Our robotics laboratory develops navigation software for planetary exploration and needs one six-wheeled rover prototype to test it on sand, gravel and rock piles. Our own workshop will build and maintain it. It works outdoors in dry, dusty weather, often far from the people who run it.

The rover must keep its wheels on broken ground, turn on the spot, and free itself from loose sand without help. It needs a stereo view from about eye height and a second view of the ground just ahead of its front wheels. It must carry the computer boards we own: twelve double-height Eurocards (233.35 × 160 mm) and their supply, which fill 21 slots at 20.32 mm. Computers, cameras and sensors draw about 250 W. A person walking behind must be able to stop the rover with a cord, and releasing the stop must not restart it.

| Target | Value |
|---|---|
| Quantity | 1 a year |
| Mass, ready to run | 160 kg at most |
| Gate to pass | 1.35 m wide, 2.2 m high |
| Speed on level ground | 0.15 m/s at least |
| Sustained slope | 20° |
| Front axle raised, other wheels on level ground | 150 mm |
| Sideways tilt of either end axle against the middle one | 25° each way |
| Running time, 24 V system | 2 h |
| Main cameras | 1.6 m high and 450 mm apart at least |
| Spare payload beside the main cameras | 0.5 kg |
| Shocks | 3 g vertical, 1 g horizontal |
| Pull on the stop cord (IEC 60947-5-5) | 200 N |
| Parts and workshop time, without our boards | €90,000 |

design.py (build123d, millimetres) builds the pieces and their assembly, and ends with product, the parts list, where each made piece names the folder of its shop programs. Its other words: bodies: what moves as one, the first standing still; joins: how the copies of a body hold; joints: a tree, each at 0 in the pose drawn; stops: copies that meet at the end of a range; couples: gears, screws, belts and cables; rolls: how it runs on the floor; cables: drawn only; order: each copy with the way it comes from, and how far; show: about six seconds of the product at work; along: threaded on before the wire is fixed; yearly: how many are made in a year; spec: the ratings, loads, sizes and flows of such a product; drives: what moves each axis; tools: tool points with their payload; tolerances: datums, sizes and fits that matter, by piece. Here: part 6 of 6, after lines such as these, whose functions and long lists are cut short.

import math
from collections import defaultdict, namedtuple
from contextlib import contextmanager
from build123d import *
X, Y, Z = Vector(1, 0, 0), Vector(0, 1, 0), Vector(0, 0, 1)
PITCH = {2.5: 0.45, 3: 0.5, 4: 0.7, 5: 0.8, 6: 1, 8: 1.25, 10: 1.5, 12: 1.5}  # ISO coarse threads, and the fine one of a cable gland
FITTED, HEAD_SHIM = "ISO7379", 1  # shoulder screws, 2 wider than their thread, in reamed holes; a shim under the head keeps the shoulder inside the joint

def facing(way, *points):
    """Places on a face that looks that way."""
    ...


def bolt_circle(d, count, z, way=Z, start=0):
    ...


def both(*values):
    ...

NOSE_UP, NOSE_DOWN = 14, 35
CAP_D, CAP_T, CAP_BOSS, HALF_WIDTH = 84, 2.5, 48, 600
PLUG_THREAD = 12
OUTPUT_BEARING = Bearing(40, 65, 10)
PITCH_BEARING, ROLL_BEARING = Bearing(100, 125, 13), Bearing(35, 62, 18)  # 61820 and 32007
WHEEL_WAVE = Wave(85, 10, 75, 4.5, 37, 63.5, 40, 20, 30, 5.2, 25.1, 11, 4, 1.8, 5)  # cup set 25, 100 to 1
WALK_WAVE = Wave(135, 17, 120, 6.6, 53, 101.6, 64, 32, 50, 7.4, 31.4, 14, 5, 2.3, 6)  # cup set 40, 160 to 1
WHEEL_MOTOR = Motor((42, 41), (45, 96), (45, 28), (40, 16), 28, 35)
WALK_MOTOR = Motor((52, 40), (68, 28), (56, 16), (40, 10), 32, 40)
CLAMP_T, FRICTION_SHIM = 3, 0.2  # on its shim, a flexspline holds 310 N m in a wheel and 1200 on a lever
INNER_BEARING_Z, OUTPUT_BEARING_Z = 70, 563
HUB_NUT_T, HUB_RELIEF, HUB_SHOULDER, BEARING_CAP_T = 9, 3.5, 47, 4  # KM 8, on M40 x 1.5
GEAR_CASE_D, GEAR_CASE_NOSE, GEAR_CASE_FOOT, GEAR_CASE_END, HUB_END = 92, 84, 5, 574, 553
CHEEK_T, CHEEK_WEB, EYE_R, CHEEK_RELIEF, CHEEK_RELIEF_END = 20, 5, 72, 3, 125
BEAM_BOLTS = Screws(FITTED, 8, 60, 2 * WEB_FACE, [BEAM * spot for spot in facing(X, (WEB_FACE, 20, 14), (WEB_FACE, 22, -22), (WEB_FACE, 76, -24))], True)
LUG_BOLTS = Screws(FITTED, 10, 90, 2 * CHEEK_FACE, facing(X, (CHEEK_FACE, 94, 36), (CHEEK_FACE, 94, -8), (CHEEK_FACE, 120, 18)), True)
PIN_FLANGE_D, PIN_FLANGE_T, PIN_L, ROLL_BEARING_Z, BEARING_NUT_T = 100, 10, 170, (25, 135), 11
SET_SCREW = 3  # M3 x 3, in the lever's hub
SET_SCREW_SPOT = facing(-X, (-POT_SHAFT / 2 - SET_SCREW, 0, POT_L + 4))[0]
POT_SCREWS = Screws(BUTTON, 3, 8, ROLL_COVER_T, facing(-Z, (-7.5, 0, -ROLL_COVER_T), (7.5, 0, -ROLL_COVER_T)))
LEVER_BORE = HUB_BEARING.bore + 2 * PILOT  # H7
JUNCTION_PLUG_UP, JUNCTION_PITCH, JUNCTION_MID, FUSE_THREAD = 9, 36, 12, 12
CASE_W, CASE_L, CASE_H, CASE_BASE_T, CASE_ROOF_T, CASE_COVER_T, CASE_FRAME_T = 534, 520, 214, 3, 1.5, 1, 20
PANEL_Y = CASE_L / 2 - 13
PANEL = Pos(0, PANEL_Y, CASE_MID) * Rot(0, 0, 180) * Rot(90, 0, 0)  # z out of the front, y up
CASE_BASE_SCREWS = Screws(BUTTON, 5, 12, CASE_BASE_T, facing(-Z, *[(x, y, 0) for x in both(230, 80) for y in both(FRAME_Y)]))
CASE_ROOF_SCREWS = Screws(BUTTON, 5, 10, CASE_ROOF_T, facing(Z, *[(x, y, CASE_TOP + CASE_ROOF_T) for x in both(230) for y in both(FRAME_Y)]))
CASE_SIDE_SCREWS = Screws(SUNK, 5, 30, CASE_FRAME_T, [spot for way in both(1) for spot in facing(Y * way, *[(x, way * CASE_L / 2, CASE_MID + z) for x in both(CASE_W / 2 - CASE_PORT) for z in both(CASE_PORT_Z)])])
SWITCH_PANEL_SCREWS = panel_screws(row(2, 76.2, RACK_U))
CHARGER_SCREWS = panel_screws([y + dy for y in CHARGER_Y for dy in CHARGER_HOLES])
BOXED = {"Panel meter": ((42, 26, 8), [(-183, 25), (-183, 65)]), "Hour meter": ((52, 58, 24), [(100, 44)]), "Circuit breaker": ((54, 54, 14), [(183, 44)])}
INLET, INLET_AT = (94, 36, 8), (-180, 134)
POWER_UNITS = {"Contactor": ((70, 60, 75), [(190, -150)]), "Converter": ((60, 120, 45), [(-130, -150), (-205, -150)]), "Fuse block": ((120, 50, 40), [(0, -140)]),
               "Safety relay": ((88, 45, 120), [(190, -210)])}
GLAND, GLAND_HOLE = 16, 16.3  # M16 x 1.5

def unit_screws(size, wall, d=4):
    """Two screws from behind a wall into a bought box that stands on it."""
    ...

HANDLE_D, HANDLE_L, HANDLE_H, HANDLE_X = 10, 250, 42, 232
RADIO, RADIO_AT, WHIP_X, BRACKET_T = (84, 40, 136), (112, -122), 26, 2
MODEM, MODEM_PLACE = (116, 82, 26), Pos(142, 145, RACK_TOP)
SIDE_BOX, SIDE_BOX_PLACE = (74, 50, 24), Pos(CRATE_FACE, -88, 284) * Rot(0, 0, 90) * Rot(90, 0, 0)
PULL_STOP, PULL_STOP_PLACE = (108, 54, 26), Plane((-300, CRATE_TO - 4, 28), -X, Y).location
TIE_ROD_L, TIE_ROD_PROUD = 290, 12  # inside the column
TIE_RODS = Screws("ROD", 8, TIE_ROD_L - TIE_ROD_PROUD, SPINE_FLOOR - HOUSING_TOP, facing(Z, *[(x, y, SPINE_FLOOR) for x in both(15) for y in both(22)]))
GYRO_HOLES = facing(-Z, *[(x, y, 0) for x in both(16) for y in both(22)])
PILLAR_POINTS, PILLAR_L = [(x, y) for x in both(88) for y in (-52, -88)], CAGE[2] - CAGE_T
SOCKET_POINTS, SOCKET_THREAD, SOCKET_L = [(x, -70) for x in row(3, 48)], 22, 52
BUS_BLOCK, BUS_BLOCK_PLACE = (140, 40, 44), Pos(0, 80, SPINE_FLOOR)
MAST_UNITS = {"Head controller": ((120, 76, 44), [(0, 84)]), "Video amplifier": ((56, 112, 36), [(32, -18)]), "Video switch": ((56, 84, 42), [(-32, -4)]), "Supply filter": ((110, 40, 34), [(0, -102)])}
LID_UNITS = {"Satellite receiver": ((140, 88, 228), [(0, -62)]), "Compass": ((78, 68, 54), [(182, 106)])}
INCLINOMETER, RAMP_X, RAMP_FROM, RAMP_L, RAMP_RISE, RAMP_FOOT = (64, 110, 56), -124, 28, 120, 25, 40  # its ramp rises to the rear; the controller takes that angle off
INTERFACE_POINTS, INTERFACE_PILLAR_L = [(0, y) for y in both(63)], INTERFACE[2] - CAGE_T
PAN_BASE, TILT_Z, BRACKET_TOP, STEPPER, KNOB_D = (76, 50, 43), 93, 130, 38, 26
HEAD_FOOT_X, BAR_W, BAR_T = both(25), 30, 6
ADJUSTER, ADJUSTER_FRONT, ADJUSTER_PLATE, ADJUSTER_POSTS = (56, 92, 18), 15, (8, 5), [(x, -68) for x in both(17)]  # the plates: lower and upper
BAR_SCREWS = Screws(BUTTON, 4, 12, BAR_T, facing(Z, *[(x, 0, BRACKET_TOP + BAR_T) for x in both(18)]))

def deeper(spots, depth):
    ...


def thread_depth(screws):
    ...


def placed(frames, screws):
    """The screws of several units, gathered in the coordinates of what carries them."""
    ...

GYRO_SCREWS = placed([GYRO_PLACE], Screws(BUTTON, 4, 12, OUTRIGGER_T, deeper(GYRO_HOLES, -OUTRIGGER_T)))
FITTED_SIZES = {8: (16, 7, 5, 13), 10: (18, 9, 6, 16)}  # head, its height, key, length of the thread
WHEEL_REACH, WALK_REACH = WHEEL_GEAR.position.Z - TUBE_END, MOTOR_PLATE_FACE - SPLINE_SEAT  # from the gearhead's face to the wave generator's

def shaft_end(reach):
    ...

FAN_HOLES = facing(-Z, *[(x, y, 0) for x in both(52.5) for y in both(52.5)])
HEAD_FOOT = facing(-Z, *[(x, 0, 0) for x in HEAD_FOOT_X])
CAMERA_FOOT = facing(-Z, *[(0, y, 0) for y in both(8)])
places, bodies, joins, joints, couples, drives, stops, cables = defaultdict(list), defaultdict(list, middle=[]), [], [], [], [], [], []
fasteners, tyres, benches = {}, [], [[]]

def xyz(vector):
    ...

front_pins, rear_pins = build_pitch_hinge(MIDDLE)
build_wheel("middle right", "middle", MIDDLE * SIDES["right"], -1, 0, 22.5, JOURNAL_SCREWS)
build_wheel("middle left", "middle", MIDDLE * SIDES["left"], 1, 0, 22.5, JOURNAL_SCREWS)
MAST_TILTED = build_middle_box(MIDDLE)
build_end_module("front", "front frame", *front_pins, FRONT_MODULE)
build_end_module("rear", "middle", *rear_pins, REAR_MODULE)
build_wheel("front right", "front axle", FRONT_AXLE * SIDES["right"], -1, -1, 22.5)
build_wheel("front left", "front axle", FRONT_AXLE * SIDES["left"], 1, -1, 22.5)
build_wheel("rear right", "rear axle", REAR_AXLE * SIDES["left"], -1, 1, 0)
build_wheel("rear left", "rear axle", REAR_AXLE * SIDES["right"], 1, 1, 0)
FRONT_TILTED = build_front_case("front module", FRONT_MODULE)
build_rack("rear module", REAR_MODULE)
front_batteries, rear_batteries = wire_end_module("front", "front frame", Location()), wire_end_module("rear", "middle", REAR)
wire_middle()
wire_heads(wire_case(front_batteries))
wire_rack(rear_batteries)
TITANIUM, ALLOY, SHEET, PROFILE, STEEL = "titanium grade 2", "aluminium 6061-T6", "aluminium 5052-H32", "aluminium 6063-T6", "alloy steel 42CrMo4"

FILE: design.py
MADE = [
    (TITANIUM, "#8b8983 titanium", "Straight band, Right hand band, Left hand band, Cone foot, Shoulder ring, Wheel cone, End disc"),
    (TITANIUM, "#9c9a94 titanium", "Rim ring, Band grouser, Cone grouser, Face rib"),
    (STEEL, "blackened steel", "Drive hub, Roll pin, Lever shaft"),
    ("stainless steel 304", "stainless steel", "Small clamp ring, Large clamp ring"),
    (ALLOY, "anodised aluminium", "Inner plate, Bearing spacer, Hub cap, Motor flange, Gear case, Bearing cap, Pitch journal, Beam root, Column collar, Column, Column cap, Roll block, Roll cover, Fork plate, Drum housing, Motor plate, "
                                  "Motor can, Drum cover, Support plate, Case spacer, Rack spacer, Card rail, Backplane rail, Vented rail, Seam bar, Front post, Rear post, Outrigger, Top rung, Lower rung, Mast plate, "
                                  "Stand leg, Stand beam, Mast brace, Mast camera bar, Front camera bar"),
    (ALLOY, "#5f6148 paint", "Axle housing, Right fixed cheek, Left fixed cheek, Right pitch cheek, Left pitch cheek"),
    (ALLOY, "#55564f anodised aluminium", "Axle tube"),
    (ALLOY, "#7a6534 paint", "Lever head, Lever arm, Lever foot"),
    (ALLOY, "#33363b paint", "Beam, Beam flange"),
    (PROFILE, "anodised aluminium", "Mast upright"),
    (SHEET, "anodised aluminium", "Battery cradle, Battery clamp, Case base, Case roof, Switch panel, Back panel, Rack base, Rack roof, Crate sheet, Left crate side, Right crate side, Fan wall, Inlet wall, Blank wall, Radio bracket, Switch bracket, "
                                  "Spine, Right card cage, Left card cage, Plug plate, Interface housing, Servo plate, Lid, Inclinometer ramp, Mast shelf"),
    (ALLOY, "#55564f anodised aluminium", "Junction box"),
    (SHEET, "#cfccb8 paint", "Lower cover, Upper cover"),
    ("foam", "black foam", "Rack mat"),
    ("FR4", "green", "Servo board, Interface card"),
    ("FR4", "red", "Lever servo board"),
]


def tapped(d, spots, depth, pitch=None, male=False):
    return [{"male": male, "d": d, "pitch": pitch or PITCH[d], "from": xyz(spot.position), "to": xyz(end.position)} for spot, end in zip(spots, deeper(spots, depth))]


def tapped_for(sets, inside, depth=None):
    """The threads for those of the screws whose places are inside."""
    return [thread for screws in sets for thread in tapped(screws.d, deeper([spot for spot in screws.spots if inside(spot.position)], screws.grip), depth or thread_depth(screws))]


def bought(name, finish, grams, material="steel", threads=None, **more):
    return {"bought": name, "finish": finish, "material": material, "grams": grams, **({"threads": threads} if threads else {}), **more}


def boxed(name, finish, grams, size, d=4):
    return bought(name, finish, grams, "aluminium", tapped(d, unit_screws(size, 0, d).spots, min(8, size[2] - 1)))


def bushed(name, finish, grams, d, length=12):
    return bought(name, finish, grams, "plastic", tapped(d, [Location()], length, 1, True))


def bearing_rings(piece, name, grams, inner=0.4):
    return {f"{piece} {ring} ring": bought(name, "ground steel", round(grams * share), "bearing steel") for ring, share in (("inner", inner), ("outer", 1 - inner))}


def drive_parts(size, motor, watts, wave, reach, ratio, reducer, grams):
    name = f"brushed DC motor 24 V {watts} W 3600 rpm, with planetary gearhead {ratio} to 1, thermal cut-out, spring brake, 500-line optical encoder and keyed plug"
    return {f"{size} gearhead": bought(name, "bright steel", 300, threads=tapped(4, bolt_circle(motor.pcd, 4, 0, -Z, 45), 10)),
            f"{size} gearhead shaft": bought(name, "bright steel", 40, threads=tapped(wave.screw, shaft_end(reach), 2.5 * wave.screw)),
            f"{size} motor": bought(name, "black steel", 7 * watts), f"{size} brake": bought(name, "zinc steel", 110), f"{size} encoder": bought(name, "black plastic", 25, "plastic"),
            **({f"{size} plug": bought(name, "black plastic", 15, "plastic")} if size == "Wheel" else {}),
            f"{size} circular spline": bought(reducer, "dark grey steel", grams * 0.5, "cast iron"), f"{size} flexspline": bought(reducer, "bright steel", grams * 0.2, "alloy steel"),
            f"{size} wave generator": bought(reducer, "bright steel", grams * 0.3, "bearing steel"),
            f"{size} friction shim": bought(f"diamond-coated friction shim {wave.boss} x {wave.bore} x {FRICTION_SHIM}", "dark grey steel", 1.3 if wave is WHEEL_WAVE else 3.3),
            f"{size} end screw": bought(f"button screw M{wave.screw} with a captive washer of {3 * wave.screw}", "zinc steel", wave.screw, threads=tapped(wave.screw, [Location()], 2 * wave.screw, male=True))}


POT, ARC_POT = "conductive-plastic potentiometer 22 mm, 5k, with a plain 6 mm shaft", "self-adhesive arc potentiometer 10k with sprung wiper"
HEAD = "pan-tilt unit, stepper motors 24 V with worm gears 50 to 1, 1.8 kg payload"
RADIO_UNIT, BRIDGE, ANTENNA = "UHF radio modem 12 V 5 W with whip aerial", "wireless network bridge 12 V 6 W with two aerials", "L1/L2 satellite antenna on its stem"
PULL_UNIT = "pull-cord emergency stop switch, 2 NC, with guarded knob"
BOUGHT = {
    **bearing_rings("Wheel bearing", "ball bearing 61814-2RS, 70 x 90 x 10", 135), **bearing_rings("Hub bearing", "ball bearing 61910-2RS, 50 x 72 x 12", 130),
    **bearing_rings("Pitch bearing", "ball bearing 61820-2RS, 100 x 125 x 13", 310), **bearing_rings("Roll bearing", "taper roller bearing 32007, 35 x 62 x 18", 220, 0.65),
    **bearing_rings("Output bearing", "crossed roller bearing 40 x 65 x 10, split outer ring, 10.6 kN, preloaded and sealed", 160, 0.42),
    **drive_parts("Wheel", WHEEL_MOTOR, 90, WHEEL_WAVE, WHEEL_REACH, 5, "strain wave reducer, cup component set 25, 100 to 1, 67 N m", 420),
    **drive_parts("Lever", WALK_MOTOR, 60, WALK_WAVE, WALK_REACH, 26, "strain wave reducer, cup component set 40, 160 to 1, 294 N m", 1700),

    "Wheel seal": bought("rotary shaft seal 75 x 95 x 10, type A, nbr", "black rubber", 55, "rubber"),
    "Roll seal": bought("rotary shaft seal 45 x 62 x 8, type A, nbr", "black rubber", 22, "rubber"),
    "Shaft circlip": bought("shaft circlip DIN 471 50 x 2, groove 47 x 2.15", "blackened spring steel", 10, "spring steel", flexible=True),
    "Tube circlip": bought("shaft circlip DIN 471 70 x 2.5, groove 67 x 2.65", "blackened spring steel", 22, "spring steel", flexible=True),
    "Hub nut": bought("slotted lock nut DIN 981 KM 8, M40 x 1.5", "bright steel", 85, threads=tapped(OUTPUT_BEARING.bore, [Pos(0, 0, HUB_NUT_T)], HUB_NUT_T, 1.5)),
    "Bearing nut": bought("bearing lock nut GUK 7 with nylon insert, M35 x 1.5", "bright steel", 85, threads=tapped(35, [Pos(0, 0, BEARING_NUT_T)], BEARING_NUT_T, 1.5)),
    **{f"Fitted bolt M{bolts.d}": bought(f"shoulder screw ISO 7379 {bolts.d + 2} f9 x {bolts.length}, M{bolts.d}", "blackened steel", grams,
                                         threads=tapped(bolts.d, [Pos(0, 0, -bolts.length)], FITTED_SIZES[bolts.d][3], male=True)) for bolts, grams in ((BEAM_BOLTS, 52), (LUG_BOLTS, 105))},
    **{f"Head shim {d + 2}": bought(f"shim ring DIN 988 {d + 2} x {head} x {HEAD_SHIM}", "bright steel", 1) for d, (head, *_) in FITTED_SIZES.items()},
    "Lever stop": bought("dowel pin ISO 8734, hardened and ground, 12 m6 x 36", "ground steel", 32, "hardened steel"),
    "Locating dowel": bought("dowel pin ISO 8734, hardened and ground, 6 m6 x 20", "ground steel", 4.4, "hardened steel"),
    "Shim ring": bought("shim ring DIN 988 50 x 62 x 1", "bright steel", 8),
    "Lever key": bought("parallel key DIN 6885 A 14 x 9 x 63", "bright steel", 59),
    "Stop bush": bought("steel stop bush 12 H7 x 22 x 56, faced with 0.5 of bonded polyurethane", "black rubber", 105),
    "Stop dowel": bought("dowel pin ISO 8734, hardened and ground, 12 m6 x 22", "ground steel", 19, "hardened steel"),
    "Mast sleeve": bought("spacer sleeve 6.4 x 10 x 28, aluminium", "aluminium", 3.5, "aluminium"),
    "Mat sleeve": bought("spacer sleeve 8.4 x 14 x 8, aluminium", "aluminium", 2, "aluminium"),
    "Tube bush": bought("slit push-in rubber bush for a 16 mm hole and a 7 mm lead", "black rubber", 1, "rubber"),
    "Panel bush": bought("push-in rubber bush for an 11 mm hole", "black rubber", 0.5, "rubber"),
    "Inlet bush": bought("rubber strain-relief bush for an 18 mm hole", "black rubber", 0.6, "rubber"),
    "Lead clamp": bought("saddle clamp for four 7 mm leads", "black plastic", 4, "pa66"),
    "Tie mount": bought("self-adhesive cable tie mount 25 x 25", "white plastic", 1.5, "pa66"),
    "Cup washer": bought("rack washer M6 with a toothed back, for earthing a panel", "chrome", 1.2),
    "Sensor driver": bought("sprung lever coupling for a 6 mm shaft, with a split driving pin", "stainless steel", 5, threads=tapped(SET_SCREW, [SET_SCREW_SPOT], SET_SCREW)),
    "Set screw": {"bought": f"ISO4026 M{SET_SCREW}x{SET_SCREW}", "finish": "blackened steel"},
    "Card guide": bought("card guide IEEE 1101.1, 160 mm, 2 mm groove, with split pegs", "#b8261f plastic", 10, "pbt"),
    **{f"{side} case side": bought(f"{side.lower()} side profile of a catalogue 19-inch desk case, 4U x 520, chromated{more}", "aluminium", 1070, "aluminium", tapped_for([CASE_SIDE_SCREWS], inside))
       for side, more, inside in (("Right", "", lambda at: at.X > 0), ("Left", ", with the inlet's holes", lambda at: at.X < 0))},
    "Case frame": bought("end frame of a catalogue 19-inch desk case, 4U, chromated", "aluminium", 1510, "aluminium", tapped_for([CASE_BASE_SCREWS, CASE_ROOF_SCREWS], lambda at: at.Y > 0)
                         + tapped_for([placed([PANEL], screws) for screws in (SWITCH_PANEL_SCREWS, CHARGER_SCREWS)], lambda at: True, PANEL_Y + CASE_FRAME_T - CASE_L / 2)),
    "Sensor bush": bought("push-in rubber grommet for a 9 mm hole and a 3 mm lead", "black rubber", 0.5, "rubber"),
    "Duct seal": bought("slit rubber sealing grommet 25 mm for four 7 mm leads", "black rubber", 4, "rubber"),
    "Lead grommet": bought("slit rubber cable entry insert for a 16 x 8 notch and four 2.4 mm leads", "black rubber", 2, "rubber"),
    "Earth lug": bought("crimp ring lug M4 for the earth wire", "tinned copper", 1, "copper"),
    "Hub plug": bought("screw plug M12 x 1, brass", "brass", 9, "brass", tapped(PLUG_THREAD, [Location()], 4, 1, True)),
    "Potentiometer": bought(POT, "blue plastic", 15, "plastic", tapped(3, deeper(POT_SCREWS.spots, POT_SCREWS.grip), 6.5)), "Potentiometer shaft": bought(POT, "stainless steel", 5),
    "Arc track": bought(ARC_POT, "black plastic", 2, "plastic"), "Track wiper": bought("sprung wiper M6 for an arc potentiometer", "stainless steel", 4, threads=tapped(6, [Location()], CHEEK_T - CHEEK_RELIEF, male=True)),
    "Battery": bought("LiFePO4 battery 12.8 V 8 Ah, 15 A, 151 x 65 x 94, with its own protection and thermistor, for use in series", "dark grey plastic", 1050, "plastic"),
    "Terminal cover": bought("push-on terminal cover with 15 A fuse and keyed 15 mm plug", "red plastic", 25, "plastic"),
    "Fuse holder": bushed("panel fuse holder 12 mm, 16 A, with a 15 A fuse 5 x 20", "black plastic", 8, FUSE_THREAD, 10),
    "Trunk seal": bought("slit rubber sealing insert 17 mm for a 9 and a 5.5 mm lead", "black rubber", 2, "rubber"),
    "Pan base": bought(HEAD, "black paint", 620, "aluminium", tapped(6, HEAD_FOOT, 12)), "Tilt body": bought(HEAD, "black paint", 560, "aluminium"),
    "Tilt bracket": bought(HEAD, "black paint", 90, "aluminium", tapped(4, deeper(BAR_SCREWS.spots, BAR_T), 7)), "Motor knob": bought(HEAD, "aluminium", 15, "aluminium"),
    "Mast camera": bought("CCD camera 12 V 3 W with C-mount lens, 60 degrees", "black paint", 300, "aluminium", tapped(4, CAMERA_FOOT, 8)),
    "Front camera": bought("CCD camera 12 V 2 W with C-mount lens, 90 degrees", "black paint", 280, "aluminium", tapped(4, CAMERA_FOOT, 8)),
    "Camera adjuster": bought("sprung tilt platform 56 x 92 with two locking fine screws", "aluminium", 190, "aluminium", tapped(4, CAMERA_FOOT, ADJUSTER_PLATE[0])),
    "Antenna stem": bought(ANTENNA, "black plastic", 60, "plastic", tapped(6, facing(-Z, (0, 0, 0)), 13)), "Satellite antenna": bought(ANTENNA, "#d9dcd0 plastic", 190, "plastic"),
    "Satellite receiver": boxed("differential satellite receiver 12 V 8 W", "#8d9685 paint", 1400, LID_UNITS["Satellite receiver"][0]),
    "Compass": boxed("fluxgate compass 12 V", "black plastic", 200, LID_UNITS["Compass"][0]),
    "Inclinometer": boxed("two-axis inclinometer 12 V, 70 degrees each way", "black paint", 300, INCLINOMETER),
    "Gyro": bought("fibre-optic gyro 12 V 3 W", "black paint", 450, "aluminium", tapped(GYRO_SCREWS.d, GYRO_HOLES, 9)),
    "Head controller": boxed("stepper controller for two pan-tilt units, 24 V 1.5 A", "black paint", 300, MAST_UNITS["Head controller"][0]),
    "Video amplifier": boxed("video distribution amplifier 12 V", "#46707a paint", 160, MAST_UNITS["Video amplifier"][0]),
    "Video switch": boxed("video switch, four inputs, 12 V", "black paint", 150, MAST_UNITS["Video switch"][0]),
    "Supply filter": boxed("sensor distribution box with supply filter 12 V 3 A: four serial ports, their common line and a supply plug", "#b9b3a6 paint", 130, MAST_UNITS["Supply filter"][0]),
    "Ribbon header": bought("box header 2 x 25 at 2.54 with its keyed ribbon plug, IEC 60603-13, 1 A", "#26344a plastic", 14, "plastic"),
    "Cage bush": bought("push-in rubber grommet for a 9 mm hole in 2 mm sheet and a 3 mm lead", "black rubber", 0.3, "rubber"),
    "Spine bush": bought("push-in rubber bush for a 24 mm hole in 5 mm sheet", "black rubber", 1, "rubber"),
    "Round connector": bushed("keyed round connector, panel socket with plug, 19 pins, 13 A", "#4a4a42 paint", 70, SOCKET_THREAD, 10),
    "Terminal": bought("pluggable terminal block with header, 8 poles at 5.08, 12 A", "#3f9a5c plastic", 16, "plastic"),
    **{piece: bought(f"hexagon standoff M5 x {length}, aluminium", "aluminium", grams, "aluminium", tapped(5, facing(Z, (0, 0, 0)) + facing(-Z, (0, 0, -length)), 15))
       for piece, length, grams in (("Cage pillar", PILLAR_L, 22), ("Interface pillar", INTERFACE_PILLAR_L, 13))},
    "Board standoff": {"bought": "STANDOFF M3x10"},
    **{f"Panel nut M{d}": bought(f"hex lock nut M{d}x1", "nickel", 3, "brass", tapped(d, [Pos(0, 0, 3)], 3, 1)) for d in (12, 16, SOCKET_THREAD)},
    "Charger": bought("battery charger, 19-inch 1U, 230 V to 28 V 4 A, with fuse and earth stud", "#b9b8a4 paint", 2100, "aluminium"),
    "Panel meter": boxed("digital panel voltmeter 0 to 40 V", "black plastic", 25, BOXED["Panel meter"][0], 3),
    "Hour meter": boxed("hour meter 24 V", "#4c4f4a plastic", 70, BOXED["Hour meter"][0], 3),
    "Circuit breaker": boxed("two-pole circuit breaker 24 V 63 A, main switch", "#deded8 plastic", 200, BOXED["Circuit breaker"][0], 3),
    "Selector switch": bushed("rotary selector switch, battery or charge, 30 V 16 A", "black plastic", 40, 12),
    "Toggle switch": bushed("toggle switch 24 V 10 A", "black plastic", 15, 12),
    "Pilot lamp": bushed("pilot lamp 24 V, green", "#1f8f7a plastic", 8, 12),
    "Stop button": bushed("emergency stop button 16 mm, twist release, 2 NC", "red plastic", 30, 16),
    "Start button": bushed("push button 12 mm, 1 NO, 24 V 2 A", "black plastic", 12, 12),
    "Mains inlet": boxed("IEC inlet 230 V with fuse and plug", "#55585e plastic", 70, INLET),
    "Contactor": boxed("two-pole contactor 24 V 80 A for the drives, with a 10 A auxiliary contact for the brakes and a mirror contact", "grey plastic", 350, POWER_UNITS["Contactor"][0]),
    "Safety relay": boxed("emergency stop relay 24 V 2 W: two channels, monitored manual start, feedback loop, two 6 A safety contacts and a signal contact", "yellow plastic", 270, POWER_UNITS["Safety relay"][0]),
    "Converter": boxed("isolated DC converter 24 V to 12 V, 100 W", "black paint", 300, POWER_UNITS["Converter"][0]),
    "Fuse block": boxed("fuse block, ten ways, 32 V 80 A: 40 A, 16 A, 10 A, four 7.5 A, 5 A and two 2 A, with through terminals", "black plastic", 180, POWER_UNITS["Fuse block"][0]),
    "Bus block": boxed("fused distribution block 32 V 80 A: 40 A, two 15 A, eight 10 A, 5 A and 2 A, with through terminals", "grey plastic", 260, BUS_BLOCK),
    "Cable gland": {"bought": f"GLAND M{GLAND}", "finish": "grey plastic"},
    "Gland nut": bought(f"hex lock nut M{GLAND}x1.5", "nickel", 3, "brass", tapped(GLAND, [Pos(0, 0, 3)], 3, 1.5)),
    "Tie rod": {"bought": f"ROD M{TIE_RODS.d}x{TIE_ROD_L}", "finish": "stainless steel"},
    "Cable tie": bought("nylon tie strap, 4.8 wide, drawn tight and cut off", "white plastic", 1.5, "pa66"),
    "Loose plug": bought("D-sub plug, 15 pins, with hood", "#cfcdc2 plastic", 25, "plastic"),
    "Processor board": bought("VME processor board, 6U, two slots, 5 V 25 W", "#b4b6b8 paint", 520, "aluminium"),
    "Interface board": bought("VME frame grabber, counter or input board, 6U, 5 V 6 W", "#3a3d40 paint", 280, "aluminium"),
    "Rack supply": bought("VME plug-in supply 24 V to 5 V 35 A and 12 V, 200 W, with two DIN 41612 type H15 power plugs", "#8c8f90 paint", 1200, "aluminium"),
    "Backplane": bought("VME backplane, 16 slots with DIN 41612 type C sockets, a supply slot with two type H15 sockets on its 60 A planes, and a 24 V 20 A terminal", "green plastic", 700, "plastic"),
    "Fan": bought("axial fan 120 x 120 x 25, 24 V 3 W, 135 m3/h, with M4 inserts", "black plastic", 140, "plastic", tapped(4, FAN_HOLES, 14)),
    "Rack handle": bought("bow handle 10 x 250, M4", "aluminium", 65, "aluminium", tapped(4, facing(-Z, *[(x, 0, 0) for x in both(HANDLE_L / 2)]), 10)),
    "Rack strap": bought("lashing strap 22 mm with cam buckle", "#1f1e29 fabric", 70, "webbing", flexible=True),
    "Radio modem": boxed(RADIO_UNIT, "#d6d5bd plastic", 380, (RADIO[0], RADIO[2], RADIO[1])), "Whip aerial": bought(RADIO_UNIT, "black rubber", 20),
    "Network bridge": boxed(BRIDGE, "#ecece6 plastic", 220, MODEM), "Stub aerial": bought(BRIDGE, "dark grey plastic", 5, "plastic"),
    "Video transmitter": boxed("video transmitter 12 V 2 W", "black plastic", 110, SIDE_BOX),
    "Pull switch": boxed(PULL_UNIT, "#c8202a plastic", 180, PULL_STOP), "Pull knob": bought(PULL_UNIT, "black rubber", 35, "plastic"),
}
PLANNED_THREADS = {"Hub cap": tapped(PLUG_THREAD, [Pos(0, 0, HALF_WIDTH - 2)], 5, 1), "Roll pin": tapped(35, [Pos(0, 0, PIN_L)], PIN_L - ROLL_BEARING_Z[1] - ROLL_BEARING.width + 1, 1.5, True),
                   "Drive hub": tapped(OUTPUT_BEARING.bore, facing(-Z, (0, 0, HUB_END + FRICTION_SHIM)), OUTPUT_BEARING_Z - HUB_RELIEF - HUB_END - FRICTION_SHIM, 1.5, True)}

pieces = {name: {"folder": name.lower().replace(" ", "_"), "material": material, "finish": finish, **({"threads": PLANNED_THREADS[name]} if name in PLANNED_THREADS else {})}
          for material, finish, names in MADE for name in names.split(", ")}

product = {
    "name": "Six-wheeled planetary rover",
    "yearly": 1,
    "pieces": {**pieces, **BOUGHT, **{name: {"bought": size, "finish": "titanium" if size.startswith("RIVET") else "zinc steel"} for name, size in fasteners.items()}},
    "bodies": dict(bodies),
    "joins": joins,
    "joints": sorted(joints, key=lambda joint: ["middle", "front frame", "front module", "rear module"].index(joint["on"]) if joint["on"] in ("middle", "front frame", "front module", "rear module") else 4),
    "stops": stops,
    "couples": couples,
    "drives": drives,
    "rolls": {"along": [0, 1, 0], "wheels": tyres},
    # the rover carries no tool; this is what the mast head can take besides its cameras and antenna
    "tools": [{"on": "Mast camera bar-1", "at": xyz((MAST_TILTED * Pos(0, 0, BRACKET_TOP)).position), "payload_kg": 0.5}],
    "cables": cables,
    "order": benches[0],
    "tolerances": {"Lever head": {"features": [{"at": [0, 0, 0], "d": LEVER_BORE, "size": "H7"}]},
                   "together": [["Spine", "Column cap"]]},  # their two dowel holes are reamed through both, clamped on the bench
    "show": [
        {"move": {"roll": 400, "mast pan": 60, "front pan": -35, "front tilt": 15}, "seconds": 1.5},
        {"move": {"roll": 700, "pitch": NOSE_UP, "front roll": 14, "mast pan": -100, "mast tilt": -30}, "seconds": 1.2},
        {"move": {"roll": 1000, "pitch": 0, "front roll": 0, "mast tilt": 15, "front pan": 35}, "seconds": 1},
        {"move": {"front lever": 30, "rear lever": 25, "mast pan": 0}, "seconds": 1.2},
        {"move": {"front lever": -25, "rear lever": -25, "mast tilt": 0, "front pan": 0, "front tilt": 0}, "seconds": 1.2},
    ],
    "spec": {"grams": 160000, "volts": 24, "run_hours": 2,
             "loads": [{"on": "Pull switch-1", "newtons": 200, "way": [0, -1, 0]}]},
}
